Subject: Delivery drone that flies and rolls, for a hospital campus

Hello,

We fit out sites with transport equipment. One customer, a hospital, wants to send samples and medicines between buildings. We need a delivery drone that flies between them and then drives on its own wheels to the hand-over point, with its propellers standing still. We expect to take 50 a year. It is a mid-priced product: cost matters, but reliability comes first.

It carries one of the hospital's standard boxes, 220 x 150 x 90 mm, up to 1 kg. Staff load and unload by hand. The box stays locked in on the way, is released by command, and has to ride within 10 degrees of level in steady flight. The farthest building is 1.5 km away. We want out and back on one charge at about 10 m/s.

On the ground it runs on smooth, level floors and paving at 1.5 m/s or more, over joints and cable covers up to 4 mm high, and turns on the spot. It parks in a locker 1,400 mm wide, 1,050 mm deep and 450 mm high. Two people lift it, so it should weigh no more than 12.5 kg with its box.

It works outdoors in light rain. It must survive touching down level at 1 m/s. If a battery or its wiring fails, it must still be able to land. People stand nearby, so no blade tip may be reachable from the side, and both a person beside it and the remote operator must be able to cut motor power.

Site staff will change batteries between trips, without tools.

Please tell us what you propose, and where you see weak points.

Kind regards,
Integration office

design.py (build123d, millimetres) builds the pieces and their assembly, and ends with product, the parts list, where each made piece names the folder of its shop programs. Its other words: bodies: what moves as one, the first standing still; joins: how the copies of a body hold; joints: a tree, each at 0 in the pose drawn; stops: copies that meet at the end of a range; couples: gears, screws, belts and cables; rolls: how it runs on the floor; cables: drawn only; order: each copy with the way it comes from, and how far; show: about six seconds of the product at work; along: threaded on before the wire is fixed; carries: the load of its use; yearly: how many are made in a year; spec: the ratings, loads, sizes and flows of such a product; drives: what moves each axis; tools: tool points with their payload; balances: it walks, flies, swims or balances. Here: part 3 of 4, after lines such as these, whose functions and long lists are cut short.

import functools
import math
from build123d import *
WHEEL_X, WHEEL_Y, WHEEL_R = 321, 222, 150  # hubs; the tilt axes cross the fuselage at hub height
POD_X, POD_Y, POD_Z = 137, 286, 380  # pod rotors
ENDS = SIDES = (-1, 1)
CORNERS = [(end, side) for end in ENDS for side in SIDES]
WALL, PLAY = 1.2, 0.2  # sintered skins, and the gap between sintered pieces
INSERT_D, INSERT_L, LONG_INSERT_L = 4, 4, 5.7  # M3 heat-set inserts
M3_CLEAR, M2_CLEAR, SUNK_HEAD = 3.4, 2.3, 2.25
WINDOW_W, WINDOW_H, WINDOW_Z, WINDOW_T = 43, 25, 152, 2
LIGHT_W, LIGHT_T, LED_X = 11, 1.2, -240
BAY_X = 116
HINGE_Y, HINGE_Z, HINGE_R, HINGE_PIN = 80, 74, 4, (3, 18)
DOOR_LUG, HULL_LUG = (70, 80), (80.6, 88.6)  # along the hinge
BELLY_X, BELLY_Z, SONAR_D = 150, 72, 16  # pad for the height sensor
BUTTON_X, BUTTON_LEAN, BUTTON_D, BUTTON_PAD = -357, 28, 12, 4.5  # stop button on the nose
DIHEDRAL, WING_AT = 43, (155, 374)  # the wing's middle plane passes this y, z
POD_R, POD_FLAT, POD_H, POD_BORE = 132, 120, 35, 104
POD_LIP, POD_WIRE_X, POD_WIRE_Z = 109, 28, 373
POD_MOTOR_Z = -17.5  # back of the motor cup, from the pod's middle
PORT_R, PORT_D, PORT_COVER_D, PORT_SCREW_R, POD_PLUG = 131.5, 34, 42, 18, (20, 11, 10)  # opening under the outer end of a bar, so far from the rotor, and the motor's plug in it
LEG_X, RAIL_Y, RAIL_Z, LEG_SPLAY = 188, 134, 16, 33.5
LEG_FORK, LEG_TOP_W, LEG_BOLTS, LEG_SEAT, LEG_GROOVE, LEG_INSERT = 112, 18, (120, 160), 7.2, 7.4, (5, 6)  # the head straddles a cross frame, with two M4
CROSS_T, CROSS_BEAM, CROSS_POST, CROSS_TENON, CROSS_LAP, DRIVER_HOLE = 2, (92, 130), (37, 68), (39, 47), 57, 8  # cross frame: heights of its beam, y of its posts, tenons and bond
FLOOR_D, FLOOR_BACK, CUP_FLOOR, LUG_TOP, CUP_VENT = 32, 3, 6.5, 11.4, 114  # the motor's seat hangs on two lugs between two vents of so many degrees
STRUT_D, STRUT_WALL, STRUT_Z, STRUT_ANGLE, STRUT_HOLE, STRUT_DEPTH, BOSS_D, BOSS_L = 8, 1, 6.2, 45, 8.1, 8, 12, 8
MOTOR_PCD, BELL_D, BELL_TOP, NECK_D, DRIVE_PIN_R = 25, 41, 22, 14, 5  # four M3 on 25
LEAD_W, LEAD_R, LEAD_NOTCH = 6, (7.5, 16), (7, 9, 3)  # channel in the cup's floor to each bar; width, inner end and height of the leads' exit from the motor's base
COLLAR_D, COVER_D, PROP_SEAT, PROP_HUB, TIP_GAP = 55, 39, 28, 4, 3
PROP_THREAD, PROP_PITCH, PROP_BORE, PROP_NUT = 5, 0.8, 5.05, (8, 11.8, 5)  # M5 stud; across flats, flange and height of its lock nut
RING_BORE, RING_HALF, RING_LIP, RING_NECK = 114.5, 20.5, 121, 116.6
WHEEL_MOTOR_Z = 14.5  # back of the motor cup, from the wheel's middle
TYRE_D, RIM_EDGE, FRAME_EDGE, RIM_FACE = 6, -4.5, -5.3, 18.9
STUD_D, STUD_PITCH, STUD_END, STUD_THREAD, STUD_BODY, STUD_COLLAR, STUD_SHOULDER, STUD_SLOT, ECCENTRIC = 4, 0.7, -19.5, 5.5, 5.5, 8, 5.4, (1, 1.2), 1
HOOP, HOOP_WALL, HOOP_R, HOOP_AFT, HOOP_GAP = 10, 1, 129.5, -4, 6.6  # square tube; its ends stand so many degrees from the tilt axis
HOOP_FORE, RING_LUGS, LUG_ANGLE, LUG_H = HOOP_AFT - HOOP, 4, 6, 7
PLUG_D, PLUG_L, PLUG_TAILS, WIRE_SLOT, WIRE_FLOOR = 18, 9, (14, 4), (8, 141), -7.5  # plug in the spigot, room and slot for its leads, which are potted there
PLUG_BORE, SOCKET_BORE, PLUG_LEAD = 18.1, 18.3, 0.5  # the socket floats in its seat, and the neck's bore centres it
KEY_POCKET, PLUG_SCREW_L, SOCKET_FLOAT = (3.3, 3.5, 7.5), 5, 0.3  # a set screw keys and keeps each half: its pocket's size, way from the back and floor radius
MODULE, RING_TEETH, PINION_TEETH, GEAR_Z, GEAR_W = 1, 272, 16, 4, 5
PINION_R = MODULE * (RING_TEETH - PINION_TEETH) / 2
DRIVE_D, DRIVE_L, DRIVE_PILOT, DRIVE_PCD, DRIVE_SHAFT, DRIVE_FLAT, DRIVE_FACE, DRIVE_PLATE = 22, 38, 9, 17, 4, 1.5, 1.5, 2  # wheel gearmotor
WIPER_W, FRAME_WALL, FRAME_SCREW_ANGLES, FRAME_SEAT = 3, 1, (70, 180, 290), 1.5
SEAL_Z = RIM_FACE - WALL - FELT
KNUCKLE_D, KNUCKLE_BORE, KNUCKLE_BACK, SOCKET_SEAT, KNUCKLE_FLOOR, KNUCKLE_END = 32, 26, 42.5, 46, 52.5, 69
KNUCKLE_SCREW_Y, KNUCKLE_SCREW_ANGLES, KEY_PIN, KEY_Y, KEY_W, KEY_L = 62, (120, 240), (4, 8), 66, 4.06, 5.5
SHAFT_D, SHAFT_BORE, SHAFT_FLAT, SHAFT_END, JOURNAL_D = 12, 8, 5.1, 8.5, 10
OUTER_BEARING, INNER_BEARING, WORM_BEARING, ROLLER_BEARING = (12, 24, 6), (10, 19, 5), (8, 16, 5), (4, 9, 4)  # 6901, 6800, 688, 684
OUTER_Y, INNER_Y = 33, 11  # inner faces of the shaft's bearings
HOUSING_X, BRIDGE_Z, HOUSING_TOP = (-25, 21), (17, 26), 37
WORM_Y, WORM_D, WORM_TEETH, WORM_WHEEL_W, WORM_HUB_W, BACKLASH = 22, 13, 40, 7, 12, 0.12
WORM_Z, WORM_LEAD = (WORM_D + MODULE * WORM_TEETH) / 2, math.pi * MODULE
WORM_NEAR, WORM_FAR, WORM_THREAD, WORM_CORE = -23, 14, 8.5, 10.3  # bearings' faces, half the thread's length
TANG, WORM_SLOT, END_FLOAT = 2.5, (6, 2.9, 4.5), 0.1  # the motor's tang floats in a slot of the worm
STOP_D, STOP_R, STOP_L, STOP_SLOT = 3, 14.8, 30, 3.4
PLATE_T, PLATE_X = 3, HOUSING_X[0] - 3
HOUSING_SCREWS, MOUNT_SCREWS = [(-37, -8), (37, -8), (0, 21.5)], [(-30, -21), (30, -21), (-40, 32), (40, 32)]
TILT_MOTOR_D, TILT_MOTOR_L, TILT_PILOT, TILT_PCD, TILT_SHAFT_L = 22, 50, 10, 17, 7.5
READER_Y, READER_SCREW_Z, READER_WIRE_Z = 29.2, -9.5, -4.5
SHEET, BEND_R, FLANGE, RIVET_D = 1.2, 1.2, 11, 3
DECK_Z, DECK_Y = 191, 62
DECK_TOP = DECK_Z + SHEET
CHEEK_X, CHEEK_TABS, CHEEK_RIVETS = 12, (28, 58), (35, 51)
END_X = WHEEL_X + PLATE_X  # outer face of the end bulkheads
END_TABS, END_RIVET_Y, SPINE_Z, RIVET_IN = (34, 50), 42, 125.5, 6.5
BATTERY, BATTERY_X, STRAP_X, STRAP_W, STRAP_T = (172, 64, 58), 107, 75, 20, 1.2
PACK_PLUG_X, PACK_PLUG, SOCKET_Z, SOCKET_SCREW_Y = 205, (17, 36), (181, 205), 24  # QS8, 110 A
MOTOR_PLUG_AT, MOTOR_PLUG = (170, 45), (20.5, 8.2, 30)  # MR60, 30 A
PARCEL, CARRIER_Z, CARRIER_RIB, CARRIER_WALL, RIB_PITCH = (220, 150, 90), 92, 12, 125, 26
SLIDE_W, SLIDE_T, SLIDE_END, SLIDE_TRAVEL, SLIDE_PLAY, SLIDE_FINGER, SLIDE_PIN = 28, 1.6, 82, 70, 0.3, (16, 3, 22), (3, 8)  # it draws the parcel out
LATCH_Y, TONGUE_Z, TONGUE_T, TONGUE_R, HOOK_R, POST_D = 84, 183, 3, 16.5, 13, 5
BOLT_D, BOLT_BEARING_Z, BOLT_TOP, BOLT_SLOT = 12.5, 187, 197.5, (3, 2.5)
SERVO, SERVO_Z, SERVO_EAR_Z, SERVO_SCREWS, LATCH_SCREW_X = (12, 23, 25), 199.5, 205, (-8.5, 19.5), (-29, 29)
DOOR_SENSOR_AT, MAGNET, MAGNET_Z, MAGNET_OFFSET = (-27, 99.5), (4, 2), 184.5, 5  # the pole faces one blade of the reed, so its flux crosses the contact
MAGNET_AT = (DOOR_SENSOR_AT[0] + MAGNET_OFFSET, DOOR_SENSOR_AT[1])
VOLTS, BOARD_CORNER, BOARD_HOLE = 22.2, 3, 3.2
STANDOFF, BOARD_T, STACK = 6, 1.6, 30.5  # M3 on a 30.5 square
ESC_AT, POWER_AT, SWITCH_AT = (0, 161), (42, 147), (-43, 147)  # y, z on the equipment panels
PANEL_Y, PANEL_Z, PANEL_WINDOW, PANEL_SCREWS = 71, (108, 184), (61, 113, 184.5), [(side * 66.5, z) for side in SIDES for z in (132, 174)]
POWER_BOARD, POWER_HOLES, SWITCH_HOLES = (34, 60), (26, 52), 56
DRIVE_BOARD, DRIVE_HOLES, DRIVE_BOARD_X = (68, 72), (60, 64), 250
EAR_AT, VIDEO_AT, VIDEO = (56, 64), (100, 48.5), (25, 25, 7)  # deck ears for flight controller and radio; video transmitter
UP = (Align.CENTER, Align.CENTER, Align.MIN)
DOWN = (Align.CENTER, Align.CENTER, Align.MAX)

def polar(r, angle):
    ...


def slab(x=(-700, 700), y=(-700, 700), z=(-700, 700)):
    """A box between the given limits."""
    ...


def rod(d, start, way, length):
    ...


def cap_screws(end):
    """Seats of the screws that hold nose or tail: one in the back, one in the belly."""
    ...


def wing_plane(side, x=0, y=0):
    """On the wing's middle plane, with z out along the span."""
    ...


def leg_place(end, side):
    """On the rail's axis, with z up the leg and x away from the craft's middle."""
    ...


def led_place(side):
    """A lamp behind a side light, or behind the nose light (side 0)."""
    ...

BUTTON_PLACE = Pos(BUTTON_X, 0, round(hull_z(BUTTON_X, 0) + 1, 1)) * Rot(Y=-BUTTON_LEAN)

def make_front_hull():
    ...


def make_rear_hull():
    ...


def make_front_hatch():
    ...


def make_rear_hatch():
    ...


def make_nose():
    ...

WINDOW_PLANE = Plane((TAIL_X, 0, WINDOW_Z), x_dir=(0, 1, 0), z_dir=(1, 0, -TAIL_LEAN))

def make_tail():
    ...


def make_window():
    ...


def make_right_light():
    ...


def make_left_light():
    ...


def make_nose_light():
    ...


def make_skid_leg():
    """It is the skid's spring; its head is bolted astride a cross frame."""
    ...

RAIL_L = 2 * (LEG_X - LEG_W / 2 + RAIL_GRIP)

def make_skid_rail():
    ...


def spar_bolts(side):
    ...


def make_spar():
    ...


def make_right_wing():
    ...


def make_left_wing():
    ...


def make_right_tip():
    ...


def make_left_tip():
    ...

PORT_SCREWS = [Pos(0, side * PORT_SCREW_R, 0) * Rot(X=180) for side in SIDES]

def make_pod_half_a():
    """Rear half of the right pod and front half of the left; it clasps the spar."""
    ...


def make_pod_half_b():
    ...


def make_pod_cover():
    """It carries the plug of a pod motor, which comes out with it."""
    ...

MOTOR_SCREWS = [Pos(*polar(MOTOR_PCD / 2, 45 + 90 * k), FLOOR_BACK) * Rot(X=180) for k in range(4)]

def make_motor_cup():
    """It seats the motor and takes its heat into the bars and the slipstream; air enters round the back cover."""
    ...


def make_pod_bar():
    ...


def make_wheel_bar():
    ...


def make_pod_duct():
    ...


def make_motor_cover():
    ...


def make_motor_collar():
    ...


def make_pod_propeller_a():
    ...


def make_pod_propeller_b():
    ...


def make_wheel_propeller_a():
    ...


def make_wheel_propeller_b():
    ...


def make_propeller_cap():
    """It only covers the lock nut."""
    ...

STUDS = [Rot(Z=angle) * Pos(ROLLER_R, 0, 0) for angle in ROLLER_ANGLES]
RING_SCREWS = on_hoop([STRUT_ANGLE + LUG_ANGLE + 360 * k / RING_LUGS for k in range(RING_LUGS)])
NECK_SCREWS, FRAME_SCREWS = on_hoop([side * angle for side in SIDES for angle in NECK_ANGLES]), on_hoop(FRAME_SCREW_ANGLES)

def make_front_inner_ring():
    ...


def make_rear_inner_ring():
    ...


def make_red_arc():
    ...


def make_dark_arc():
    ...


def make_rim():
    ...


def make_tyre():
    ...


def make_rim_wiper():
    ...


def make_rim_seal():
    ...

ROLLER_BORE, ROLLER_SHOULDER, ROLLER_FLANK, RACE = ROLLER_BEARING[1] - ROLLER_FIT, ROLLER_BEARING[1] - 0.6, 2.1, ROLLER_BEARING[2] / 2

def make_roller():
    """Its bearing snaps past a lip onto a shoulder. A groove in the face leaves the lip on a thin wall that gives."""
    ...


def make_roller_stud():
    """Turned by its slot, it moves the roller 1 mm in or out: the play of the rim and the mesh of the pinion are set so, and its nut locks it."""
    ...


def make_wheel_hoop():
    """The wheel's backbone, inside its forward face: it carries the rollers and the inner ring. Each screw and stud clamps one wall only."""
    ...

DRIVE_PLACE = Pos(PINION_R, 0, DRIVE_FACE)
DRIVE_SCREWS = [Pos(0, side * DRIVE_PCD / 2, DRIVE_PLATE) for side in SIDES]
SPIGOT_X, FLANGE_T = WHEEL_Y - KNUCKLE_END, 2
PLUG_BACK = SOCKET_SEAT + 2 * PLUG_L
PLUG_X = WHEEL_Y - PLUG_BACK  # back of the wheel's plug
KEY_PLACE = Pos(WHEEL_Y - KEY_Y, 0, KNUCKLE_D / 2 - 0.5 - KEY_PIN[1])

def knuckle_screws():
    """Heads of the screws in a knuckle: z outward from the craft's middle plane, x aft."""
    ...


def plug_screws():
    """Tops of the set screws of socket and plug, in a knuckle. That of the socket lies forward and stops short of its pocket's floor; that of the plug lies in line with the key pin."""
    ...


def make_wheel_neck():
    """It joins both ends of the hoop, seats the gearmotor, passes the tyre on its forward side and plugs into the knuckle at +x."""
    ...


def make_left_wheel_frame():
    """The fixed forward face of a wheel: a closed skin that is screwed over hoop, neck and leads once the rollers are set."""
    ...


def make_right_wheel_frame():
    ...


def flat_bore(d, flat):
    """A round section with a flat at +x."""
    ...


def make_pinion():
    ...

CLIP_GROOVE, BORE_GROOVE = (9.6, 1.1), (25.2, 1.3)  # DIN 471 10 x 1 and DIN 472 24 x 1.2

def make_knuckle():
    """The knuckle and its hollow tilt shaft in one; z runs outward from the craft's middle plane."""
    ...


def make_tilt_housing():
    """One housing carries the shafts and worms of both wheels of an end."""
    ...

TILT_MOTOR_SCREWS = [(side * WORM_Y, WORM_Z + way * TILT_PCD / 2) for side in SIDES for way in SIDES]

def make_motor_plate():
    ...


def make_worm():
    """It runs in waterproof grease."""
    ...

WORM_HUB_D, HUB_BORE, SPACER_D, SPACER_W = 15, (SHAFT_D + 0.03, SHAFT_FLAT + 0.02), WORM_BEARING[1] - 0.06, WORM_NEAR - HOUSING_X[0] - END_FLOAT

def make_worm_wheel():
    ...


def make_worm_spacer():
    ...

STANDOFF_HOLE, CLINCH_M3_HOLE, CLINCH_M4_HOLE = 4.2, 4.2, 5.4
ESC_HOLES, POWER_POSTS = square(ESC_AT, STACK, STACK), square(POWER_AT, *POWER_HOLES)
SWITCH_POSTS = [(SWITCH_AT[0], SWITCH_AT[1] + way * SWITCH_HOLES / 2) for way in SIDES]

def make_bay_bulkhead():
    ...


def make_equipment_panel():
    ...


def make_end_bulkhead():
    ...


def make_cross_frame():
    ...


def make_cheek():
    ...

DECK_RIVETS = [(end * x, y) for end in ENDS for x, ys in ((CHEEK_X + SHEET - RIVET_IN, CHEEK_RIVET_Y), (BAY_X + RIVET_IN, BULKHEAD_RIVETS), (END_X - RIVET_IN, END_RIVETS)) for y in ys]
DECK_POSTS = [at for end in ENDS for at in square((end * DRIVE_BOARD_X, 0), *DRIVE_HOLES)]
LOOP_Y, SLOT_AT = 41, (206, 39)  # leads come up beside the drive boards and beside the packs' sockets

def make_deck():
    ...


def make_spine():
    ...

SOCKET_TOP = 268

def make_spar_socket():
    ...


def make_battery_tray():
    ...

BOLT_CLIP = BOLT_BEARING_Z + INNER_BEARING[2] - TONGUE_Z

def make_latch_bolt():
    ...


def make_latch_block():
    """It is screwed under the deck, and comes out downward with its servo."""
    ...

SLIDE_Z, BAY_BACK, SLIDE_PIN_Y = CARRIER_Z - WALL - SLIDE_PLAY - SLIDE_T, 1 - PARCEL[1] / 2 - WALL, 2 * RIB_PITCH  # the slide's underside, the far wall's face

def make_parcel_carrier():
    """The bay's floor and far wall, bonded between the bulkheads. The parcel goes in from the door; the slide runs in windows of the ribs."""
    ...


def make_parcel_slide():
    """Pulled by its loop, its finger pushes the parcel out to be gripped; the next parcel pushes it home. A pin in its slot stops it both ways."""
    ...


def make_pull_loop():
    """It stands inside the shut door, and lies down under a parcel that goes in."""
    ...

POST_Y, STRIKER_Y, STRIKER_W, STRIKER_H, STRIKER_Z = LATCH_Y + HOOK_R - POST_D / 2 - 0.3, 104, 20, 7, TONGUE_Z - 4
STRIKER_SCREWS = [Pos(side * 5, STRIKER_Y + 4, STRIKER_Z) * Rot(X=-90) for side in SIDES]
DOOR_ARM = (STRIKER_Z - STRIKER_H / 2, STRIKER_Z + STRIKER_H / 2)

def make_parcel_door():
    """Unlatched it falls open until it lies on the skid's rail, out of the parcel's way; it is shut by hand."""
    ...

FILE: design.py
def make_door_striker():
    """The hook closes round its post. Its screws go in from outside: with them out, the door opens without power."""
    with BuildPart() as striker:
        with BuildSketch(Plane.XY.offset(DOOR_ARM[0])) as foot:
            with Locations((0, STRIKER_Y)):
                Rectangle(STRIKER_W, STRIKER_Y - POST_Y + POST_D, align=(Align.CENTER, Align.MAX))
            fillet(foot.vertices().group_by(Axis.Y)[0], 3)
        extrude(amount=STRIKER_H)
        add(rod(POST_D, (0, POST_Y, DOOR_ARM[1]), (0, 0, 1), TONGUE_Z + TONGUE_T - DOOR_ARM[1]))
        with Locations(*STRIKER_SCREWS):
            Cylinder(1.15, 20, align=DOWN, mode=Mode.SUBTRACT)
    return striker.part


# ======== Boards

def board(size, holes):
    with BuildPart() as bare:
        with BuildSketch():
            RectangleRounded(*size, BOARD_CORNER)
            with GridLocations(*holes, 2, 2):
                Circle(BOARD_HOLE / 2, mode=Mode.SUBTRACT)
        extrude(amount=BOARD_T)
    return bare.part

def make_power_board():
    return board(POWER_BOARD, POWER_HOLES)


def make_drive_board():
    return board(DRIVE_BOARD, DRIVE_HOLES)


# ======== Bought units

def turned(*profile):
    """A round part from its outline (r, z)."""
    with BuildPart() as part:
        with BuildSketch(Plane.XZ):
            Polygon(*profile, align=None)
        revolve(axis=Axis.Z)
    return part.part


def make_rotor_stator():
    with BuildPart() as stator:
        add(turned((2.1, 0), (15.5, 0), (15.5, 4.5), (6, 4.5), (6, 5.5), (17.4, 5.5), (17.4, 13.5), (5, 13.5), (5, 13.9), (2.1, 13.9)))
        with PolarLocations(MOTOR_PCD / 2, 4, 45):
            Cylinder(1.5, 4.5, align=UP, mode=Mode.SUBTRACT)
        width, start, height = LEAD_NOTCH
        add(slab((start, FLOOR_D), (-width / 2, width / 2), (0, height)), mode=Mode.SUBTRACT)  # the leads leave here
        with Locations((0, 0, 5.5)):
            with PolarLocations(14, 12):
                Box(8, 1.6, 8, align=UP, mode=Mode.SUBTRACT)
    return stator.part


def make_rotor_bell():
    top, seat, stud = BELL_TOP - CUP_FLOOR, PROP_SEAT - CUP_FLOOR, PROP_SEAT - CUP_FLOOR + PROP_HUB + PROP_NUT[2] + 0.5
    with BuildPart() as bell:
        add(turned((0, 0.3), (2.05, 0.3), (2.05, 14), (17.8, 14), (17.8, 5.4), (BELL_D / 2, 5.4), (BELL_D / 2, top), (NECK_D / 2, top), (NECK_D / 2, seat), (PROP_THREAD / 2, seat), (PROP_THREAD / 2, stud), (0, stud)))
        with Locations((0, 0, seat)):
            with PolarLocations(DRIVE_PIN_R, 2):
                Cylinder(1, 3, align=UP)
    return bell.part


def gearmotor(d, length, gearbox, pilot, pcd):
    with BuildPart() as case:
        add(turned((2.05, -4), (2.05, 2), (pilot / 2, 2), (pilot / 2, 0), (d / 2, 0), (d / 2, -gearbox), (d / 2 - 0.5, -gearbox), (d / 2 - 0.5, 1 - length), (d / 2 - 1.5, -length), (0, -length), (0, -4)))
        with PolarLocations(pcd / 2, 2, 90):
            Cylinder(1, 4, align=DOWN, mode=Mode.SUBTRACT)
    return case.part


def motor_shaft(length, *flats):
    with BuildPart() as shaft:
        add(turned((0, -4), (DRIVE_SHAFT / 2, -4), (DRIVE_SHAFT / 2, length - 0.3), (DRIVE_SHAFT / 2 - 0.3, length), (0, length)))
        add(list(flats), mode=Mode.SUBTRACT)
    return shaft.part


def make_wheel_motor():
    return gearmotor(DRIVE_D, DRIVE_L, 18, DRIVE_PILOT, DRIVE_PCD)


def make_wheel_motor_shaft():
    return motor_shaft(GEAR_Z + GEAR_W - DRIVE_FACE, slab((DRIVE_FLAT, 5), z=(GEAR_Z - DRIVE_FACE, 20)))


def make_tilt_motor():
    return gearmotor(TILT_MOTOR_D, TILT_MOTOR_L, 20, TILT_PILOT, TILT_PCD)


def make_tilt_motor_shaft():
    return motor_shaft(TILT_SHAFT_L, *[slab(y=(side * TANG / 2, side * 5), z=(TILT_SHAFT_L - WORM_SLOT[2], 20)) for side in SIDES])


def make_encoder_ring():
    with BuildPart() as ring:
        add(turned((0, 0), (10, 0), (10, 3.6), (7.5, 3.6), (7.5, 5), (0, 5)))
        extrude(flat_bore(*HUB_BORE), 4, mode=Mode.SUBTRACT)
        with Locations((0, 0, 4)):
            Cylinder(SHAFT_D / 2 + 0.015, 1, align=UP, mode=Mode.SUBTRACT)
    return ring.part


def make_encoder_reader():
    with BuildPart() as reader:
        add(slab((HOUSING_X[0], -5), (-2.5, 2.5), (-12, -2.2)))
        add([rod(21.2, (0, -5, 0), (0, 1, 0), 10), rod(2, (HOUSING_X[0], 0, READER_SCREW_Z), (1, 0, 0), 6)], mode=Mode.SUBTRACT)
    return reader.part


def make_servo():
    with BuildPart() as case:
        with Locations((0, sum(SERVO_SCREWS) / 2, 0)):
            Box(*SERVO, align=UP)
            with Locations((0, 0, SERVO_EAR_Z - SERVO_Z)):
                Box(SERVO[0], SERVO[1] + 10, 1.5, align=UP)
        with Locations(*[(0, y, 0) for y in SERVO_SCREWS]):
            Hole(1.15)
        Cylinder(2.5, 3, align=UP, mode=Mode.SUBTRACT)
    return case.part


def make_servo_output():
    with BuildPart() as output:
        with Locations((0, 0, 3)):
            Cylinder(2.45, 4.8, align=DOWN)
        with Locations((0, 0, -1.5)):
            Box(9.5, BOLT_SLOT[0] - 0.04, SERVO_Z - 1.5 - BOLT_TOP + BOLT_SLOT[1], align=DOWN)
    return output.part


def make_battery():
    with BuildPart() as pack:
        Box(*BATTERY, align=UP)
        fillet(pack.edges(), 3.5)
        add(slab((0, PACK_PLUG_X - BATTERY_X + PACK_PLUG[0] / 2), (-PACK_PLUG[1] / 2, PACK_PLUG[1] / 2), (SOCKET_Z[1] - DECK_TOP - WALL, 40)))  # its plug mates as it is lowered
    return pack.part


def make_pack_socket():
    with BuildPart() as socket:
        with BuildSketch(Plane.XY.offset(SOCKET_Z[0] - DECK_TOP)):
            RectangleRounded(*PACK_PLUG, 2)
        extrude(amount=SOCKET_Z[1] - SOCKET_Z[0])
        with BuildSketch():
            RectangleRounded(PACK_PLUG[0], 2 * SOCKET_SCREW_Y + 9, 2)
            with GridLocations(0, 2 * SOCKET_SCREW_Y, 1, 2):
                Circle(M3_CLEAR / 2, mode=Mode.SUBTRACT)
        extrude(amount=2)
    return socket.part


def make_motor_plug():
    with BuildPart() as pair:
        for grow, start, height in ((0, -10, MOTOR_PLUG[2]), (3, 0, 1.5)):
            with BuildSketch(Plane.XY.offset(start)):
                RectangleRounded(MOTOR_PLUG[0] + grow, MOTOR_PLUG[1] + grow, 2)
            extrude(amount=height)
    return pair.part


def make_wheel_plug():
    """Either half of the connector in a knuckle, from its back, without its contacts."""
    d, back, floor = KEY_POCKET
    with BuildPart() as half:
        Cylinder(PLUG_D / 2, PLUG_L, align=UP)
        chamfer(half.edges().filter_by(GeomType.CIRCLE), PLUG_LEAD)
        add(rod(d, (floor, 0, back), (1, 0, 0), PLUG_D), mode=Mode.SUBTRACT)
    return half.part


def make_pod_plug():
    with BuildPart() as plug:
        Box(*POD_PLUG, align=UP)
        fillet(plug.edges().filter_by(Axis.X), 2)
    return plug.part


def make_door_sensor():
    with BuildPart() as reed:
        Box(14, 3, 3, align=DOWN)
    return reed.part


def make_strap():
    height = BATTERY[2] + WALL + SHEET
    with BuildPart() as strap:
        with BuildSketch(Plane.YZ):
            with Locations((0, height / 2)):
                RectangleRounded(BATTERY[1] + 2 * STRAP_T, height + 2 * STRAP_T, 1.6)
                RectangleRounded(BATTERY[1], height, 0.4, mode=Mode.SUBTRACT)
        extrude(amount=STRAP_W / 2, both=True)
    return strap.part


def make_speed_controller():
    with BuildPart() as unit:
        add(board((44, 44), (STACK, STACK)))
        Box(40, STACK - 8, 6, align=UP)
        Box(STACK - 8, 40, 6, align=UP)
        Box(24, 24, 22, align=UP)  # heat sink and fan
        with Locations((0, 0, 22)):
            Cylinder(11, 4, align=DOWN, mode=Mode.SUBTRACT)
    return unit.part


def make_flight_controller():
    with BuildPart() as unit:
        Box(30, 30, 3, align=UP)  # damping pad
        with BuildSketch(Plane.XY.offset(3)):
            RectangleRounded(38, 38, 3)
        extrude(amount=9)
    return unit.part


def make_power_switch():
    with BuildPart() as unit:
        Box(30, SWITCH_HOLES + 8, BOARD_T, align=UP)
        Box(30, SWITCH_HOLES - 8, 11, align=UP)
        with GridLocations(0, SWITCH_HOLES, 1, 2):
            Hole(BOARD_HOLE / 2)
    return unit.part


def make_radio():
    with BuildPart() as unit:
        Box(36, 26, 11, align=UP)
        fillet(unit.edges().filter_by(Axis.Z), 2)
    return unit.part


def make_video_transmitter():
    with BuildPart() as unit:
        Box(*VIDEO, align=UP)
        fillet(unit.edges().filter_by(Axis.Z), 2)
        add(rod(5, (8, 8, VIDEO[2]), (0, 0, 1), 26))  # half-wave aerial
    return unit.part


def make_satellite_receiver():
    with BuildPart() as unit:
        Box(22, 22, 3, align=UP)
        Box(18, 18, 7, align=UP)
    return unit.part


def make_camera():
    with BuildPart() as unit:
        Cylinder(5, 6, align=DOWN)
        with Locations((0, 0, -6)):
            Box(14, 14, 6, align=DOWN)
    return unit.part


def make_height_sensor():
    return turned((0, 4), (SONAR_D / 2, 4), (SONAR_D / 2, -WALL), (11, -WALL), (11, -10), (0, -10))


def make_arming_button():
    return turned((0, 12), (6, 11.6), (10, 9.5), (10, 7), (4, 7), (4, 3), (7.5, 3), (7.5, 0), (BUTTON_D / 2, 0), (BUTTON_D / 2, -16), (0, -16))


def nut(d, flats, height, flange=0):
    with BuildPart() as part:
        with BuildSketch():
            RegularPolygon(flats / 2, 6, major_radius=False)
        extrude(amount=height)
        if flange:
            Cylinder(flange / 2, 1, align=UP)
        Hole(d / 2)
    return part.part


def make_button_nut():
    return nut(BUTTON_D, 14, 2.5)


def make_propeller_nut():
    return nut(PROP_THREAD, PROP_NUT[0], PROP_NUT[2], PROP_NUT[1])


def make_led():
    with BuildPart() as led:
        add(turned((0, 0), (1.9, 0), (1.9, 1), (1.5, 1), (1.5, 3.7), (1.1, 4.7), (0, 5.2)))
        with GridLocations(2.5, 0, 2, 1):
            Box(0.5, 0.5, 4, align=DOWN)
    return led.part


# ======== Standard parts

def screw(d, length, head, key):
    """head: its outline (r, z) from the shank outward and up; key: its socket across flats."""
    with BuildPart() as part:
        add(turned((0, -length), (0.38 * d, -length), (d / 2, 0.12 * d - length), *head, (0, head[-1][1])))
        with BuildSketch(Plane.XY.offset(head[-1][1])):
            RegularPolygon(key / 2, 6, major_radius=False)
        extrude(amount=-0.35 * d, mode=Mode.SUBTRACT)
    return part.part


def button_screw(length):
    return screw(3, length, [(1.5, 0), (2.85, 0), (2.85, 0.25), (2.5, 0.85), (1.35, 1.65)], 2)


def sunk_screw(d, length):
    return screw(d, length, [(d / 2, -0.62 * d), (1.12 * d, 0)], 0.65 * d)


def cap_screw(d, length, head):
    return screw(d, length, [(d / 2, 0), (head / 2, 0), (head / 2, 0.9 * d), (0.45 * head, d)], 0.75 * d)


def tapping_screw(d, length):
    with BuildPart() as part:
        add(turned((0, -length), (0.1 * d, -length), (d / 2, 0.8 * d - length), (d / 2, 0), (0.95 * d, 0), (0.95 * d, 0.48 * d), (0.62 * d, 0.83 * d), (0, 0.83 * d)))
        with Locations((0, 0, 0.83 * d)):
            with PolarLocations(0, 2, angular_range=180):
                Box(d, 0.2 * d, 0.4 * d, align=DOWN, mode=Mode.SUBTRACT)
    return part.part


def bearing_rings(bore, outside, width):
    inner, shield = (bore + 0.32 * (outside - bore)) / 2, (bore + 0.66 * (outside - bore)) / 2
    gap = inner + 0.05
    return (turned((bore / 2, 0), (inner, 0), (inner, width), (bore / 2, width)),
            turned((gap, 0.3), (shield, 0.3), (shield, 0), (outside / 2, 0), (outside / 2, width), (shield, width), (shield, width - 0.3), (gap, width - 0.3)))


def heat_set_insert(d, length):
    return turned(((d - 1) / 2, 0), (d / 2, 0), (d / 2, -length), ((d - 1) / 2, -length))


def make_standoff():
    return turned((1.5, 0), (STANDOFF_HOLE / 2, 0), (STANDOFF_HOLE / 2, STANDOFF), (1.5, STANDOFF))


def clinch_nut(d, shank, body, height):
    return turned((d / 2, -0.9), (shank / 2, -0.9), (shank / 2, 0), (body / 2, 0), (body / 2, height), (d / 2, height))


def make_rivet():
    grip = 2 * SHEET
    return turned((0, 1.8), (1.5, 1.45), (2.62, 0), (RIVET_D / 2, 0), (RIVET_D / 2, -grip), (2.62, -grip), (1.5, -grip - 1.45), (0, -grip - 1.8))


def make_stop_pin():
    return turned((0, 0), (STOP_D / 2 - 0.15, 0), (STOP_D / 2, 0.5), (STOP_D / 2, STOP_L - 0.25), (STOP_D / 2 - 0.25, STOP_L), (0, STOP_L))


def dowel(d, length):
    return turned((0, 0), (d / 2 - 0.3, 0), (d / 2, 0.3), (d / 2, length - 0.3), (d / 2 - 0.3, length), (0, length))


def make_shaft_clip():
    inner = CLIP_GROOVE[0] / 2
    with BuildPart() as ring:
        with BuildSketch():
            with Locations((0, 0.36)):
                Circle(inner + 1.44)
            with Locations((0, -0.6 * inner)):
                Rectangle(8.4, 8, align=(Align.CENTER, Align.MAX))
            Circle(inner + 3.3, mode=Mode.INTERSECT)
            Circle(inner, mode=Mode.SUBTRACT)
            Rectangle(2.4, 12, align=(Align.CENTER, Align.MAX), mode=Mode.SUBTRACT)
            with Locations((-2.7, -6), (2.7, -6)):
                Circle(0.75, mode=Mode.SUBTRACT)
        extrude(amount=1)
    return ring.part


def make_bore_clip():
    outer = BORE_GROOVE[0] / 2
    with BuildPart() as ring:
        with BuildSketch():
            Circle(outer + 2)
            with Locations((0, -0.5)):
                Circle(outer - 2.1, mode=Mode.SUBTRACT)
            with Locations((0, -7.6)):
                Rectangle(14, 6, align=(Align.CENTER, Align.MAX))
            Circle(outer, mode=Mode.INTERSECT)
            Rectangle(5.2, 2 * outer, align=(Align.CENTER, Align.MAX), mode=Mode.SUBTRACT)
            with Locations((-4.6, -9.4), (4.6, -9.4)):
                Circle(1, mode=Mode.SUBTRACT)
        extrude(amount=1.2)
    return ring.part


# ======== Where the pieces stand

X, Y, Z = Vector(1, 0, 0), Vector(0, 1, 0), Vector(0, 0, 1)


def facing(at, way, x=None):
    return Location(Plane(at, x_dir=x, z_dir=way))


def axis_of(place):
    return Plane(place).z_dir


def halves(*places):
    """The inside is the same at both ends: places are given for the rear, and turned for the front."""
    return [Rot(Z=90 - 90 * end) * place for end in ENDS for place in places]


def strut_turn(side):
    return 90 + side * (90 - STRUT_ANGLE)


def hand(end, side):
    return "a" if end * side < 0 else "b"


WHEELS = [facing((end * WHEEL_X, side * WHEEL_Y, WHEEL_R), X, Y) for end, side in CORNERS]
RINGS = [wheel * Rot(Z=strut_turn(side)) for wheel, (end, side) in zip(WHEELS, CORNERS)]
NECKS = [wheel * Rot(Z=90 + 90 * side) for wheel, (end, side) in zip(WHEELS, CORNERS)]  # x toward the knuckle
STUD_PLACES = [neck * stud for neck in NECKS for stud in STUDS]
ROLLER_PLACES = [stud * Pos(0, ECCENTRIC, 0) for stud in STUD_PLACES]
DRIVES = [neck * DRIVE_PLACE for neck in NECKS]
DUCTS = [Pos(end * POD_X, side * POD_Y, POD_Z) * Rot(Z=90 + 90 * end + end * side * STRUT_ANGLE) for end, side in CORNERS]  # x toward the wing
PORTS = [duct * Pos(PORT_R, 0, -POD_H / 2) for duct in DUCTS]
CUPS = [ring * Pos(0, 0, -end * WHEEL_MOTOR_Z) * Rot(X=90 - 90 * end) for ring, (end, side) in zip(RINGS, CORNERS)] + [duct * Pos(0, 0, POD_MOTOR_Z) for duct in DUCTS]
BLADE_TURNS = [end * (90 - strut_turn(side)) for end, side in CORNERS] + [-end * side * STRUT_ANGLE for end, side in CORNERS]
ROTORS = [cup * Rot(Z=turn) for cup, turn in zip(CUPS, BLADE_TURNS)]  # four in the wheels, then four in the pods
HANDS = [hand(*corner) for corner in CORNERS]


def in_unit(end, x, y, z):
    """A point of a tilt drive; x is toward the craft's end."""
    return Vector(end * (WHEEL_X + x), y, WHEEL_R + z)


SHAFTS = [facing(in_unit(end, 0, 0, 0), side * Y, X) for end, side in CORNERS]
WORMS = [facing(in_unit(end, 0, side * WORM_Y, WORM_Z), end * X, -Z) for end, side in CORNERS]
TILT_MOTORS = [facing(in_unit(end, PLATE_X, side * WORM_Y, WORM_Z), end * X, Y) for end, side in CORNERS]
PLATES = halves(facing(in_unit(1, PLATE_X, 0, 0), X, Y))
KNUCKLE_SCREWS = [shaft * place for shaft in SHAFTS for place in knuckle_screws()]
LEGS = [leg_place(*corner) for corner in CORNERS]
CAP_SEATS = [place for end in ENDS for place in cap_screws(end)]
PANEL_X = BAY_X - SHEET
PANEL_POSTS = halves(*[facing((PANEL_X, y, z), X) for y, z in ESC_HOLES + POWER_POSTS + SWITCH_POSTS])
PANEL_SEATS = halves(*[facing((PANEL_X, y, z), -X) for y, z in PANEL_SCREWS])
POSTS = PANEL_POSTS + [Pos(x, y, DECK_Z) for x, y in DECK_POSTS]
BOARD_X, BOARD_Z = PANEL_X + STANDOFF, DECK_Z + STANDOFF
LATCH = Pos(0, LATCH_Y, TONGUE_Z)
in_latch = lambda z: Pos(0, LATCH_Y, z) * Rot(Z=-90)
HINGE = Pos(0, HINGE_Y, HINGE_Z)
CAMERA = WINDOW_PLANE.offset(-WINDOW_T - PLAY).location


# ======== Harness
# A lead is drawn as one round cable, without its cores and small plugs; those at an equipment panel or a pod cover have slack to draw it out

def lead(d, colour, *corners, body="airframe", moving=0):
    """A cable along straight runs, with a bend of 3.3 diameters at each corner. Its last runs may lie on a moving body."""
    points = [Vector(corner) for corner in corners]
    ways = [(b - a).normalized() for a, b in zip(points, points[1:])]
    through = [(0, points[0], ways[0])]
    for k, (corner, before, after) in enumerate(zip(points[1:], ways, ways[1:])):
        reach = 3.3 * d * math.tan(math.radians(before.get_angle(after) / 2))
        through += [(k, corner - before * reach, before), (k + 1, corner + after * reach, after)]
    through.append((len(ways) - 1, points[-1], ways[-1]))
    through = [a for a, b in zip(through, through[1:]) if (b[1] - a[1]).length > 0.2] + through[-1:]
    return {"d": d, "finish": f"{colour} rubber", "through": [[body if run >= len(ways) - moving else "airframe", [round(v, 2) for v in at], [round(v, 3) for v in way]] for run, at, way in through]}


MAIN_D, TIE_D, PHASE_D, CORE_D, FEED_D, MOTOR_LEAD_D, SIGNAL_D = 6.5, 5.5, 4.5, 2, 3, 3, 2
ESC_FACE, POWER_FACE, SWITCH_FACE, BOARD_TOP, LOOP_Z = BOARD_X + 6, BOARD_X + BOARD_T, BOARD_X + 11, BOARD_Z + BOARD_T, 214
DRIVE_SOCKETS = {"tilt": (-19, 24), "wheel": (-4, 24), "encoder": (10, 24), "supply": (19, 20), "speed": (-28, 0), "nose": (-28, -12), "belly": (-28, 12), "link": (29, -7), "lamp": (29, 7)}  # x, y on the board
POWER_SOCKETS = {"in": 19, "drive": -21}  # up the middle of the board


def drive_socket(name, side=1, z=BOARD_TOP):
    x, y = DRIVE_SOCKETS[name]
    return Vector(DRIVE_BOARD_X + x, side * y, z)


def power_socket(name, x=POWER_FACE):
    return Vector(x, POWER_AT[0], POWER_AT[1] + POWER_SOCKETS[name])


def loop_down(name, side, z):
    """From a socket on a drive board, over its edge and through the deck, down to z."""
    x = drive_socket(name).X
    return [drive_socket(name, side), drive_socket(name, side, LOOP_Z), (x, side * LOOP_Y, LOOP_Z), (x, side * LOOP_Y, z)]


def at_end(end, points):
    return [Vector(end * p.X, end * p.Y, p.Z) for p in map(Vector, points)]


def wheel_leads(k):
    """Propeller motor and gearmotor of a wheel: through the hollow shaft to the knuckle's socket; from the wheel's plug past the tyre and round the fixed ring."""
    end, side = CORNERS[k]
    near, body, strut = end * side, f"wheel {k + 1}", end * (STRUT_Z - WHEEL_MOTOR_Z)
    to_socket = lambda z: [(270, -2 * near, WHEEL_R + z), (WHEEL_X, -2 * near, WHEEL_R + z), (WHEEL_X, near * SOCKET_SEAT, WHEEL_R + z)]
    phases = [(ESC_FACE, near * 7, 178), (150, near * 7, 178), (182, near * 22, 153), (222, near * 22, 153), *to_socket(1.6)]
    gearmotor = [*loop_down("wheel", near, WHEEL_R - 2.4), (drive_socket("wheel").X, -2 * near, WHEEL_R - 2.4), *to_socket(-2.4)[1:]]
    leads = [lead(PHASE_D, "black", *at_end(end, phases), body=body, moving=1), lead(MOTOR_LEAD_D, "grey", *at_end(end, gearmotor), body=body, moving=1)]

    on_wheel = lambda d, colour, points: lead(d, colour, *[(WHEELS[k] * Pos(-side * p.X, p.Y, p.Z)).position for p in map(Vector, points)], body=body, moving=len(points))
    past_tyre, turn_r = lambda y: [Vector(PLUG_X, y, -2), Vector(SPIGOT_X - 0.5, y, -11.5), Vector(WIRE_SLOT[1] + 5, y, -16)], RING_NECK + 6
    for core in (-1, 0, 1):
        across, up = polar(1.2, 120 * core)
        apart = Vector(*polar(across, STRUT_ANGLE + 90), up)
        ring = [(134, 16, -17.6), (*polar(122, 13), -17 + core), (*polar(122, 30), 2.1 * core - 11)] + [(*polar(turn_r, STRUT_ANGLE), 2.1 * core - 11)] * (end < 0)
        points = [p + apart for p in past_tyre(1.8)[:2]] + [(WIRE_SLOT[1] + 4, 2, -17.6), *ring] + [Vector(*polar(r, STRUT_ANGLE), strut) + apart for r in (turn_r, LEAD_NOTCH[1])]
        leads.append(on_wheel(CORE_D, "black", points))
    return leads + [on_wheel(MOTOR_LEAD_D, "grey", [*past_tyre(-2.4), (PINION_R + DRIVE_D / 2 - 0.5, -2.4, -17.8)])]


def corner_leads(end, side):
    """Pod motor, tilt motor and tilt encoder of a corner."""
    near, strut = end * side, POD_Z + POD_MOTOR_Z + STRUT_Z
    wing = lambda y: wing_plane(near, POD_WIRE_X, y).origin
    on_bar = lambda r: Vector(POD_X, near * POD_Y, strut) - polar(r, near * STRUT_ANGLE)
    plug = Vector(MOTOR_PLUG_AT[0], near * MOTOR_PLUG_AT[1], DECK_TOP - 10)
    feed = [(ESC_FACE, near * 16.5, ESC_AT[1]), (146, near * 16.5, ESC_AT[1]), (plug.X, plug.Y, ESC_AT[1]), plug]
    pod = [plug + MOTOR_PLUG[2] * Z, (plug.X, plug.Y, 230), (POD_WIRE_X, near * 46, 230), wing(46), wing(WING_AT[0] - 1),
           (POD_WIRE_X, near * (POD_Y - POD_X + POD_WIRE_X), strut), on_bar(PORT_R + POD_PLUG[0] / 2)]
    motor = [on_bar(PORT_R - POD_PLUG[0] / 2), on_bar(LEAD_NOTCH[1])]
    tilt = [*loop_down("tilt", near, WHEEL_R + WORM_Z), (drive_socket("tilt").X, near * WORM_Y, WHEEL_R + WORM_Z), (END_X - TILT_MOTOR_L, near * WORM_Y, WHEEL_R + WORM_Z)]
    encoder = [*loop_down("encoder", near, 156), (END_X - 16, near * READER_Y, WHEEL_R + READER_WIRE_Z), (END_X + PLATE_T, near * READER_Y, WHEEL_R + READER_WIRE_Z)]
    return [*[lead(PHASE_D, "black", *at_end(end, run)) for run in (feed, pod, motor)], lead(MOTOR_LEAD_D, "grey", *at_end(end, tilt)), lead(SIGNAL_D, "blue", *at_end(end, encoder))]


def up_slot(name, side, z):
    """From a socket at the board's inner end, down through a slot of the deck to z."""
    apart = drive_socket(name).Y / 4
    x, y, top = SLOT_AT[0] + apart, side * SLOT_AT[1] + 0.8 * apart, LOOP_Z - 4 + apart
    return [drive_socket(name), drive_socket(name, z=top), (x + 6, y, top), (x, y, z)]


def end_leads(end):
    """Battery, switch, speed controller, power board, drive board and sensors of one end."""
    switch, pole, low = SWITCH_AT[0], lambda y, z=SOCKET_Z[0]: (PACK_PLUG_X, y, z), ESC_AT[1] - 17
    over_beam = CROSS_BEAM[1] + 9
    runs = [(MAIN_D, "red", [pole(-9), pole(-9, 158), (172, switch, 130), (SWITCH_FACE, switch, 130)]),
            (MAIN_D, "red", [(SWITCH_FACE, switch - 6, 166), (157, switch - 6, 166), (157, -7, low), (ESC_FACE, -7, low)]),
            (MAIN_D, "black", [pole(9), pole(9, low), (ESC_FACE, 7, low)]),
            (FEED_D, "red", [(ESC_FACE, 0, 178), (146, 0, 178), power_socket("in", 146), power_socket("in")]),
            (FEED_D, "red", [*loop_down("supply", 1, over_beam), (LEG_X + 30, 27, over_beam), (LEG_X - 14, 27, over_beam), power_socket("drive", 146), power_socket("drive")]),
            (SIGNAL_D, "blue", [*up_slot("speed", -1, 172), (170, -16.5, 169), (ESC_FACE, -16.5, 169)])]
    if end < 0:
        button, lamp = at_end(-1, [(BUTTON_PLACE * Pos(0, 0, -16)).position, (led_place(0) * Pos(0, 0, -4)).position])
        runs += [(SIGNAL_D, "yellow", [button, (WHEEL_X + 22, 5, 158), (240, 5, 158), (186, switch + 12, 156), (170, switch + 8, 140), (SWITCH_FACE, switch + 8, 140)]),
                 (SIGNAL_D, "white", [*up_slot("nose", -1, 158), (240, -5, 158), (WHEEL_X + 20, -5, 158), lamp]),
                 (SIGNAL_D, "blue", [*up_slot("belly", 1, CROSS_BEAM[0] - 6), (BELLY_X + 22, 0, BELLY_Z + 7), (BELLY_X + 11, 0, BELLY_Z + 7)])]
    else:
        y, z, (video_x, video_y), half = SLOT_AT[1] - 1.5, DECK_TOP + 4.5, VIDEO_AT, VIDEO[0] / 2
        runs += [(SIGNAL_D, "blue", [(CAMERA * Pos(0, 0, -12)).position, (WHEEL_X + 20, 5, 158), (240, 5, 158), (SLOT_AT[0] + 2, y, 162), (SLOT_AT[0] + 2, y, z + 2), (LEG_X, y, z), (video_x + half, y, z)]),
                 (SIGNAL_D, "yellow", [(video_x - half, video_y + 4, z), (EAR_AT[0] + 19, video_y + 4, z)])]
    return [lead(d, colour, *at_end(end, points)) for d, colour, points in runs]


def tie_leads():
    """Plus and minus join the terminals of both speed controllers, over the parcel bay along the deck's left edge."""
    low, high, leads = ESC_AT[1] - 8.5, DECK_TOP + 8, []
    for colour, pole, y in (("red", -1, -DECK_Y - 4), ("black", 1, -DECK_Y - 10)):
        runs = []
        for end in ENDS:
            start = end * pole * 16.5
            plan = [(ESC_FACE, start), *([(146, start), (146, y)] if start < 0 else [(144, start), (165, -14), (165, y)])]  # the far one passes the fan
            runs.append([(end * u, v, low) for u, v in plan] + [(end * plan[-1][0], y, high)])
        leads.append(lead(TIE_D, colour, *runs[0], *runs[1][::-1]))
    return leads


def single_leads():
    """What only one end has, and what joins the two."""
    ear, top, (reed_x, reed_y) = Vector(*EAR_AT, DECK_TOP + 7), DECK_TOP + 12, DOOR_SENSOR_AT
    link = [drive_socket("link"), drive_socket("link", z=LOOP_Z + 2), (216, -7, 238)]
    runs = [(SIGNAL_D, "green", [*link, (198, 40, 238), (186, 56, 216), (150, 58, 208), (110, EAR_AT[1], ear.Z), ear + 19 * X]),
            (SIGNAL_D, "green", [*at_end(-1, link), (-198, 40, 238), (-186, 56, 218), (-110, 70, 218), (EAR_AT[0] + 6, 70, 218), (EAR_AT[0] + 6, 70, top)]),
            (SIGNAL_D, "blue", [(11, 0, SOCKET_TOP + 1.5), (44, 0, SOCKET_TOP + 1.5), (44, 56, 258), (44, 56, top)]),
            (SIGNAL_D, "blue", [(sum(SERVO_SCREWS) / 2 + SERVO[1] / 2, LATCH_Y, 218), (EAR_AT[0] - 8, 78, 218), (EAR_AT[0] - 8, 78, top)]),
            (SIGNAL_D, "blue", [(reed_x - 7, reed_y, DECK_Z - 1.5), (-48, reed_y, DECK_Z - 1.5), (-48, reed_y, 214), (EAR_AT[0] + 8, reed_y, 214), (EAR_AT[0] + 8, 78, 214), (EAR_AT[0] + 8, 78, top)]),
            (SIGNAL_D, "blue", [(18 - EAR_AT[0], 70, ear.Z), (EAR_AT[0] - 19, 70, ear.Z)]),
            (SIGNAL_D, "yellow", [(SWITCH_FACE, SWITCH_AT[0] + 8, 168), (148, SWITCH_AT[0] + 8, 168), (148, -20, 184), (148, 72, 184), (148, 72, 200), (90, 92, 209), (48, 95, 209), (-EAR_AT[0], 95, 209), (-EAR_AT[0], 90, ear.Z), (-EAR_AT[0], EAR_AT[1] + 13, ear.Z)]),
            (SIGNAL_D, "yellow", [(-SWITCH_FACE, -SWITCH_AT[0] - 8, 168), (-146, -SWITCH_AT[0] - 8, 168), (-146, 64, 176), (-146, 64, ear.Z), (-18 - EAR_AT[0], 64, ear.Z)])]
    for side in SIDES:
        lamp, socket = (led_place(side) * Pos(0, 0, -4)).position, at_end(-1, [drive_socket("lamp")])[0] + 2 * side * Y
        runs.append((SIGNAL_D, "white", [lamp, lamp - side * 11 * Y, (LED_X, side * 46, 218), (socket.X + 12, socket.Y + side * 5, 215), (socket.X, socket.Y, LOOP_Z - 3), socket]))
    return [lead(d, colour, *points) for d, colour, points in runs]


if __name__ == "__main__":
    pod_a, pod_b, spar, leg, rail, duct = make_pod_half_a(), make_pod_half_b(), make_spar(), make_skid_leg(), make_skid_rail(), make_pod_duct()
    stator, bell, cover, collar, cap = make_rotor_stator(), make_rotor_bell(), make_motor_cover(), make_motor_collar(), make_propeller_cap()
    cup, pod_bar, wheel_bar, prop_nut, hoop, neck, stud, wheel_plug = make_motor_cup(), make_pod_bar(), make_wheel_bar(), make_propeller_nut(), make_wheel_hoop(), make_wheel_neck(), make_roller_stud(), make_wheel_plug()
    panel, pack_socket, motor_plug, key_pin, hinge_pin, stud_nut = make_equipment_panel(), make_pack_socket(), make_motor_plug(), dowel(*KEY_PIN), dowel(*HINGE_PIN), nut(STUD_D, 7, 3.2)
    wheel_a, wheel_b, lift_a, lift_b = make_wheel_propeller_a(), make_wheel_propeller_b(), make_pod_propeller_a(), make_pod_propeller_b()

    front_ring, rear_ring, left_frame, right_frame = make_front_inner_ring(), make_rear_inner_ring(), make_left_wheel_frame(), make_right_wheel_frame()
    rim, tyre, wiper, roller, pinion, red_arc, dark_arc = make_rim(), make_tyre(), make_rim_wiper(), make_roller(), make_pinion(), make_red_arc(), make_dark_arc()
    wheel_motor, wheel_shaft, tilt_motor, tilt_shaft = make_wheel_motor(), make_wheel_motor_shaft(), make_tilt_motor(), make_tilt_motor_shaft()
    knuckle, housing, plate, worm, worm_wheel, spacer = make_knuckle(), make_tilt_housing(), make_motor_plate(), make_worm(), make_worm_wheel(), make_worm_spacer()
    encoder, reader, stop_pin, shaft_clip, bore_clip = make_encoder_ring(), make_encoder_reader(), make_stop_pin(), make_shaft_clip(), make_bore_clip()
    bay_bulkhead, end_bulkhead, cheek, spine, tray, battery, strap = make_bay_bulkhead(), make_end_bulkhead(), make_cheek(), make_spine(), make_battery_tray(), make_battery(), make_strap()
    controller, switch, power_board, drive_board, led = make_speed_controller(), make_power_switch(), make_power_board(), make_drive_board(), make_led()
    outer_bearing, inner_bearing, worm_bearing, roller_bearing = [bearing_rings(*size) for size in (OUTER_BEARING, INNER_BEARING, WORM_BEARING, ROLLER_BEARING)]
    insert, long_insert, standoff, rivet, nut_m3, nut_m4 = heat_set_insert(INSERT_D, INSERT_L), heat_set_insert(INSERT_D, LONG_INSERT_L), make_standoff(), make_rivet(), clinch_nut(3, CLINCH_M3_HOLE, 6.3, 1.5), clinch_nut(4, CLINCH_M4_HOLE, 7.9, 2)
    button_6, cap_m3, sunk_m2, sunk_6, sunk_8 = button_screw(6), cap_screw(3, 6, 5.5), sunk_screw(2, 6), sunk_screw(3, 6), sunk_screw(3, 8)
    short_m2, cap_m2, bolt, tapping_13, button_8, tapping_6 = sunk_screw(2, 5), cap_screw(2, 8, 3.8), cap_screw(4, 30, 7), tapping_screw(2.9, 13), button_screw(8), tapping_screw(2.2, 6.5)
    cross_frame, leg_screw, leg_insert, plug_screw = make_cross_frame(), cap_screw(4, 16, 7), heat_set_insert(*LEG_INSERT), screw(3, PLUG_SCREW_L, [(1.5, 0)], 1.5)
    pod_cover, pod_plug, seal = make_pod_cover(), make_pod_plug(), make_rim_seal()
    shaft_bearings = [shaft * Pos(0, 0, INNER_Y) for shaft in SHAFTS] + [Pos(0, LATCH_Y, BOLT_BEARING_Z)]
    worm_bearings = [place * Pos(0, 0, x) for place in WORMS for x in (WORM_NEAR, WORM_FAR)]
    flip, bars = Rot(X=180), [Rot(Z=turn) * Pos(FLOOR_D / 2, 0, STRUT_Z) for turn in (0, 180)]
    seats = [place * (Pos(0, 0, PROP_SEAT) if axis_of(place).X < 0.5 else Pos(0, 0, PROP_SEAT + PROP_HUB) * flip) for place in ROTORS]  # the pushing propellers face their motors
    assembly = Compound(children=[
        make_front_hull(),  # Front hull-1
        make_rear_hull(),  # Rear hull-1
        make_front_hatch(),  # Front hatch-1
        make_rear_hatch(),  # Rear hatch-1
        make_nose(),  # Nose-1
        make_tail(),  # Tail-1
        WINDOW_PLANE.offset(-WINDOW_T).location * make_window(),  # Window-1
        make_left_light(),  # Left light-1
        make_right_light(),  # Right light-1
        make_nose_light(),  # Nose light-1
        *[place * leg for place in LEGS],  # Skid leg
        *[Pos(-RAIL_L / 2, side * RAIL_Y, RAIL_Z) * rail for side in SIDES],  # Skid rail
        make_left_wing(),  # Left wing-1
        make_right_wing(),  # Right wing-1
        make_left_tip(),  # Left tip-1
        make_right_tip(),  # Right tip-1
        *[place * spar for place in halves(Pos())],  # Spar
        *[place * pod_a for place in halves(Pos(0, POD_Y, POD_Z))],  # Pod half A
        *[place * pod_b for place in halves(Pos(0, POD_Y, POD_Z))],  # Pod half B
        *[place * duct for place in DUCTS],  # Pod duct
        *[place * pod_cover for place in PORTS],  # Pod cover
        *[place * Pos(0, 0, WALL) * pod_plug for place in PORTS],  # Pod plug
        *[place * at * tapping_6 for place in PORTS for at in PORT_SCREWS],  # Pod screw
        *[place * cup for place in CUPS],  # Motor cup
        *[place * at * wheel_bar for place in CUPS[:4] for at in bars],  # Wheel bar
        *[place * at * pod_bar for place in CUPS[4:] for at in bars],  # Pod bar
        *[place * Pos(0, 0, CUP_FLOOR) * stator for place in CUPS],  # Rotor stator
        *[place * Pos(0, 0, CUP_FLOOR) * bell for place in ROTORS],  # Rotor bell
        *[place * cover for place in CUPS],  # Motor cover
        *[place * collar for place in ROTORS],  # Motor collar
        *[place * wheel_a for place, turns in zip(seats[:4], HANDS) if turns == "a"],  # Wheel propeller A
        *[place * wheel_b for place, turns in zip(seats[:4], HANDS) if turns == "b"],  # Wheel propeller B
        *[place * lift_a for place, turns in zip(seats[4:], HANDS) if turns == "a"],  # Pod propeller A
        *[place * lift_b for place, turns in zip(seats[4:], HANDS) if turns == "b"],  # Pod propeller B
        *[place * Pos(0, 0, PROP_SEAT + PROP_HUB) * prop_nut for place in ROTORS],  # Propeller nut
        *[place * Pos(0, 0, PROP_SEAT + PROP_HUB) * cap for place in ROTORS],  # Propeller cap
        *[place * at * button_8 for place in CUPS for at in MOTOR_SCREWS],  # Motor screw
        *[place * front_ring for place in RINGS[:2]],  # Front inner ring
        *[place * rear_ring for place in RINGS[2:]],  # Rear inner ring
        *[place * left_frame for place in WHEELS[::2]],  # Left wheel frame
        *[place * right_frame for place in WHEELS[1::2]],  # Right wheel frame
        *[place * at * Pos(0, 0, FRAME_SEAT) * tapping_6 for place in NECKS for at in FRAME_SCREWS],  # Frame screw
        *[place * hoop for place in NECKS],  # Wheel hoop
        *[place * neck for place in NECKS[:2]],  # Front neck
        *[place * neck for place in NECKS[2:]],  # Rear neck
        *[place * at * Pos(0, 0, HOOP_WALL - HOOP) * cap_m3 for place in NECKS for at in NECK_SCREWS],  # Neck screw
        *[place * KEY_PLACE * key_pin for place in NECKS],  # Key pin
        *[place * Pos(0, 0, PLUG_BACK) * flip * wheel_plug for place in SHAFTS],  # Wheel plug
        *[place * Pos(0, 0, SOCKET_SEAT) * Rot(Z=180) * wheel_plug for place in SHAFTS],  # Wheel socket
        *[place * at * plug_screw for place in SHAFTS for at in plug_screws()],  # Plug screw
        *[place * at * Pos(0, 0, -HOOP) * long_insert for place in NECKS for at in RING_SCREWS],  # Ring insert
        *[place * at * Pos(0, 0, HOOP_WALL - HOOP) * cap_m3 for place in NECKS for at in RING_SCREWS],  # Ring screw
        *[place * dark_arc for place in WHEELS[:2]],  # Dark arc
        *[place * red_arc for place in WHEELS[2:]],  # Red arc
        *[place * rim for place in WHEELS],  # Rim
        *[place * tyre for place in WHEELS],  # Tyre
        *[place * Pos(0, 0, FRAME_EDGE) * wiper for place in WHEELS],  # Rim wiper
        *[place * Pos(0, 0, SEAL_Z) * seal for place in WHEELS],  # Rim seal
        *[place * roller for place in ROLLER_PLACES],  # Roller
        *[place * Pos(0, 0, -RACE) * roller_bearing[0] for place in ROLLER_PLACES],  # Roller bearing inner
        *[place * Pos(0, 0, -RACE) * roller_bearing[1] for place in ROLLER_PLACES],  # Roller bearing outer
        *[place * stud for place in STUD_PLACES],  # Roller stud
        *[place * Pos(0, 0, HOOP_FORE) * flip * stud_nut for place in STUD_PLACES],  # Roller nut
        *[place * wheel_motor for place in DRIVES],  # Wheel motor
        *[place * wheel_shaft for place in DRIVES],  # Wheel motor shaft
        *[place * at * short_m2 for place in DRIVES for at in DRIVE_SCREWS],  # Wheel motor screw
        *[place * Pos(0, 0, GEAR_Z - DRIVE_FACE) * pinion for place in DRIVES],  # Pinion
        *[place * knuckle for place in SHAFTS[:2]],  # Front knuckle
        *[place * knuckle for place in SHAFTS[2:]],  # Rear knuckle
        *[place * sunk_6 for place in KNUCKLE_SCREWS],  # Knuckle screw
        *[place * housing for place in halves(Pos(in_unit(1, 0, 0, 0)))],  # Tilt housing
        *[place * Pos(0, 0, OUTER_Y) * outer_bearing[0] for place in SHAFTS],  # Main bearing inner
        *[place * Pos(0, 0, OUTER_Y) * outer_bearing[1] for place in SHAFTS],  # Main bearing outer
        *[place * inner_bearing[0] for place in shaft_bearings],  # Shaft bearing inner
        *[place * inner_bearing[1] for place in shaft_bearings],  # Shaft bearing outer
        *[place * Pos(0, 0, OUTER_Y + OUTER_BEARING[2]) * bore_clip for place in SHAFTS],  # Bore circlip
        *[place * shaft_clip for place in [shaft * Pos(0, 0, INNER_Y - 1) for shaft in SHAFTS] + [LATCH * Pos(0, 0, BOLT_CLIP)]],  # Shaft circlip
        *[facing(in_unit(end, 0, side * WORM_Y, 0), Y, X) * worm_wheel for end, side in CORNERS],  # Worm wheel
        *[facing(in_unit(end, -STOP_R, side * INNER_Y, 0), side * Y) * stop_pin for end, side in CORNERS],  # Stop pin
        *[place * Pos(0, 0, WORM_Y + WORM_HUB_W / 2) * encoder for place in SHAFTS],  # Encoder ring
        *[place * reader for end, side in CORNERS for place in [facing(in_unit(end, 0, side * READER_Y, 0), Z, end * X)]],  # Encoder reader
        *[facing(in_unit(end, PLATE_X, side * READER_Y, READER_SCREW_Z), -end * X) * cap_m2 for end, side in CORNERS],  # Reader screw
        *[place * worm for place in WORMS],  # Worm
        *[place * worm_bearing[0] for place in worm_bearings],  # Worm bearing inner
        *[place * worm_bearing[1] for place in worm_bearings],  # Worm bearing outer
        *[place * Pos(0, 0, HOUSING_X[0]) * spacer for place in WORMS],  # Worm spacer
        *[place * tilt_motor for place in TILT_MOTORS],  # Tilt motor
        *[place * Pos(0, 0, PLATE_X) * tilt_shaft for place in WORMS],  # Tilt motor shaft
        *[place * plate for place in PLATES],  # Motor plate
        *[place * Pos(*at, PLATE_T) * sunk_m2 for place in PLATES for at in TILT_MOTOR_SCREWS],  # Tilt motor screw
        *[place * Pos(*at, 0) * flip * sunk_8 for place in PLATES for at in HOUSING_SCREWS],  # Housing screw
        *[place * Pos(*at, PLATE_T) * button_6 for place in PLATES for at in MOUNT_SCREWS],  # Mount screw
        *[place * Pos(*at, -SHEET) * flip * nut_m3 for place in PLATES for at in MOUNT_SCREWS],  # Mount nut
        Pos(0, 0, DECK_Z) * make_deck(),  # Deck-1
        *[place * bay_bulkhead for place in halves(facing((BAY_X, 0, DECK_Z), X, Y))],  # Bay bulkhead
        *[place * end_bulkhead for place in halves(facing((END_X, 0, DECK_Z), -X, -Y))],  # End bulkhead
        *[place * cheek for place in halves(facing((CHEEK_X + SHEET, 0, DECK_TOP), -X, Y))],  # Cheek
        *[Pos(x, y, DECK_TOP + SHEET * (abs(x) < CHEEK_X)) * rivet for x, y in DECK_RIVETS],  # Rivet
        *[place * spine for place in halves(Pos(BAY_X, 0, SPINE_Z))],  # Spine
        make_spar_socket(),  # Spar socket-1
        *[place * nut_m4 for place in halves(*[facing(at + (CHEEK_X + SHEET) * X, X) for at in spar_bolts(1)])],  # Spar nut
        *[place * bolt for place in halves(*[facing(at + (CHEEK_X + SHEET) * X, X) for at in spar_bolts(-1)])],  # Spar bolt
        *[place * cross_frame for place in halves(facing((LEG_X - CROSS_T / 2, 0, 0), X, Y))],  # Cross frame
        *[place * facing((-LEG_SEAT, 0, up), -X) * leg_screw for place in LEGS for up in LEG_BOLTS],  # Leg screw
        *[place * facing((LEG_SEAT, 0, up), X) * leg_insert for place in LEGS for up in LEG_BOLTS],  # Leg insert
        *[place * button_6 for place in CAP_SEATS],  # Cover screw
        *[place * Pos(0, 0, -WALL) * insert for place in CAP_SEATS],  # Cover insert
        LATCH * make_latch_bolt(),  # Latch bolt-1
        in_latch(BOLT_BEARING_Z) * make_latch_block(),  # Latch block-1
        *[Pos(x, LATCH_Y, BOLT_BEARING_Z) * flip * button_8 for x in LATCH_SCREW_X],  # Latch screw
        *[Pos(x, LATCH_Y, DECK_TOP) * nut_m3 for x in LATCH_SCREW_X],  # Latch nut
        in_latch(SERVO_Z) * make_servo(),  # Servo-1
        Pos(0, LATCH_Y, SERVO_Z) * make_servo_output(),  # Servo output-1
        *[Pos(x, LATCH_Y, SERVO_EAR_Z + 1.5) * tapping_6 for x in SERVO_SCREWS],  # Servo screw
        make_parcel_carrier(),  # Parcel carrier-1
        make_parcel_slide(),  # Parcel slide-1
        Pos(0, SLIDE_PIN_Y, CARRIER_Z - SLIDE_PIN[1]) * dowel(*SLIDE_PIN),  # Slide pin-1
        make_pull_loop(),  # Pull loop-1
        make_parcel_door(),  # Parcel door-1
        make_door_striker(),  # Door striker-1
        *[place * tapping_13 for place in STRIKER_SCREWS],  # Striker screw
        *[HINGE * facing((end * HULL_LUG[1], 0, 0), -end * X) * hinge_pin for end in ENDS],  # Hinge pin
        Pos(*MAGNET_AT, MAGNET_Z - MAGNET[1]) * dowel(*MAGNET),  # Door magnet-1
        Pos(*DOOR_SENSOR_AT, DECK_Z) * make_door_sensor(),  # Door sensor-1
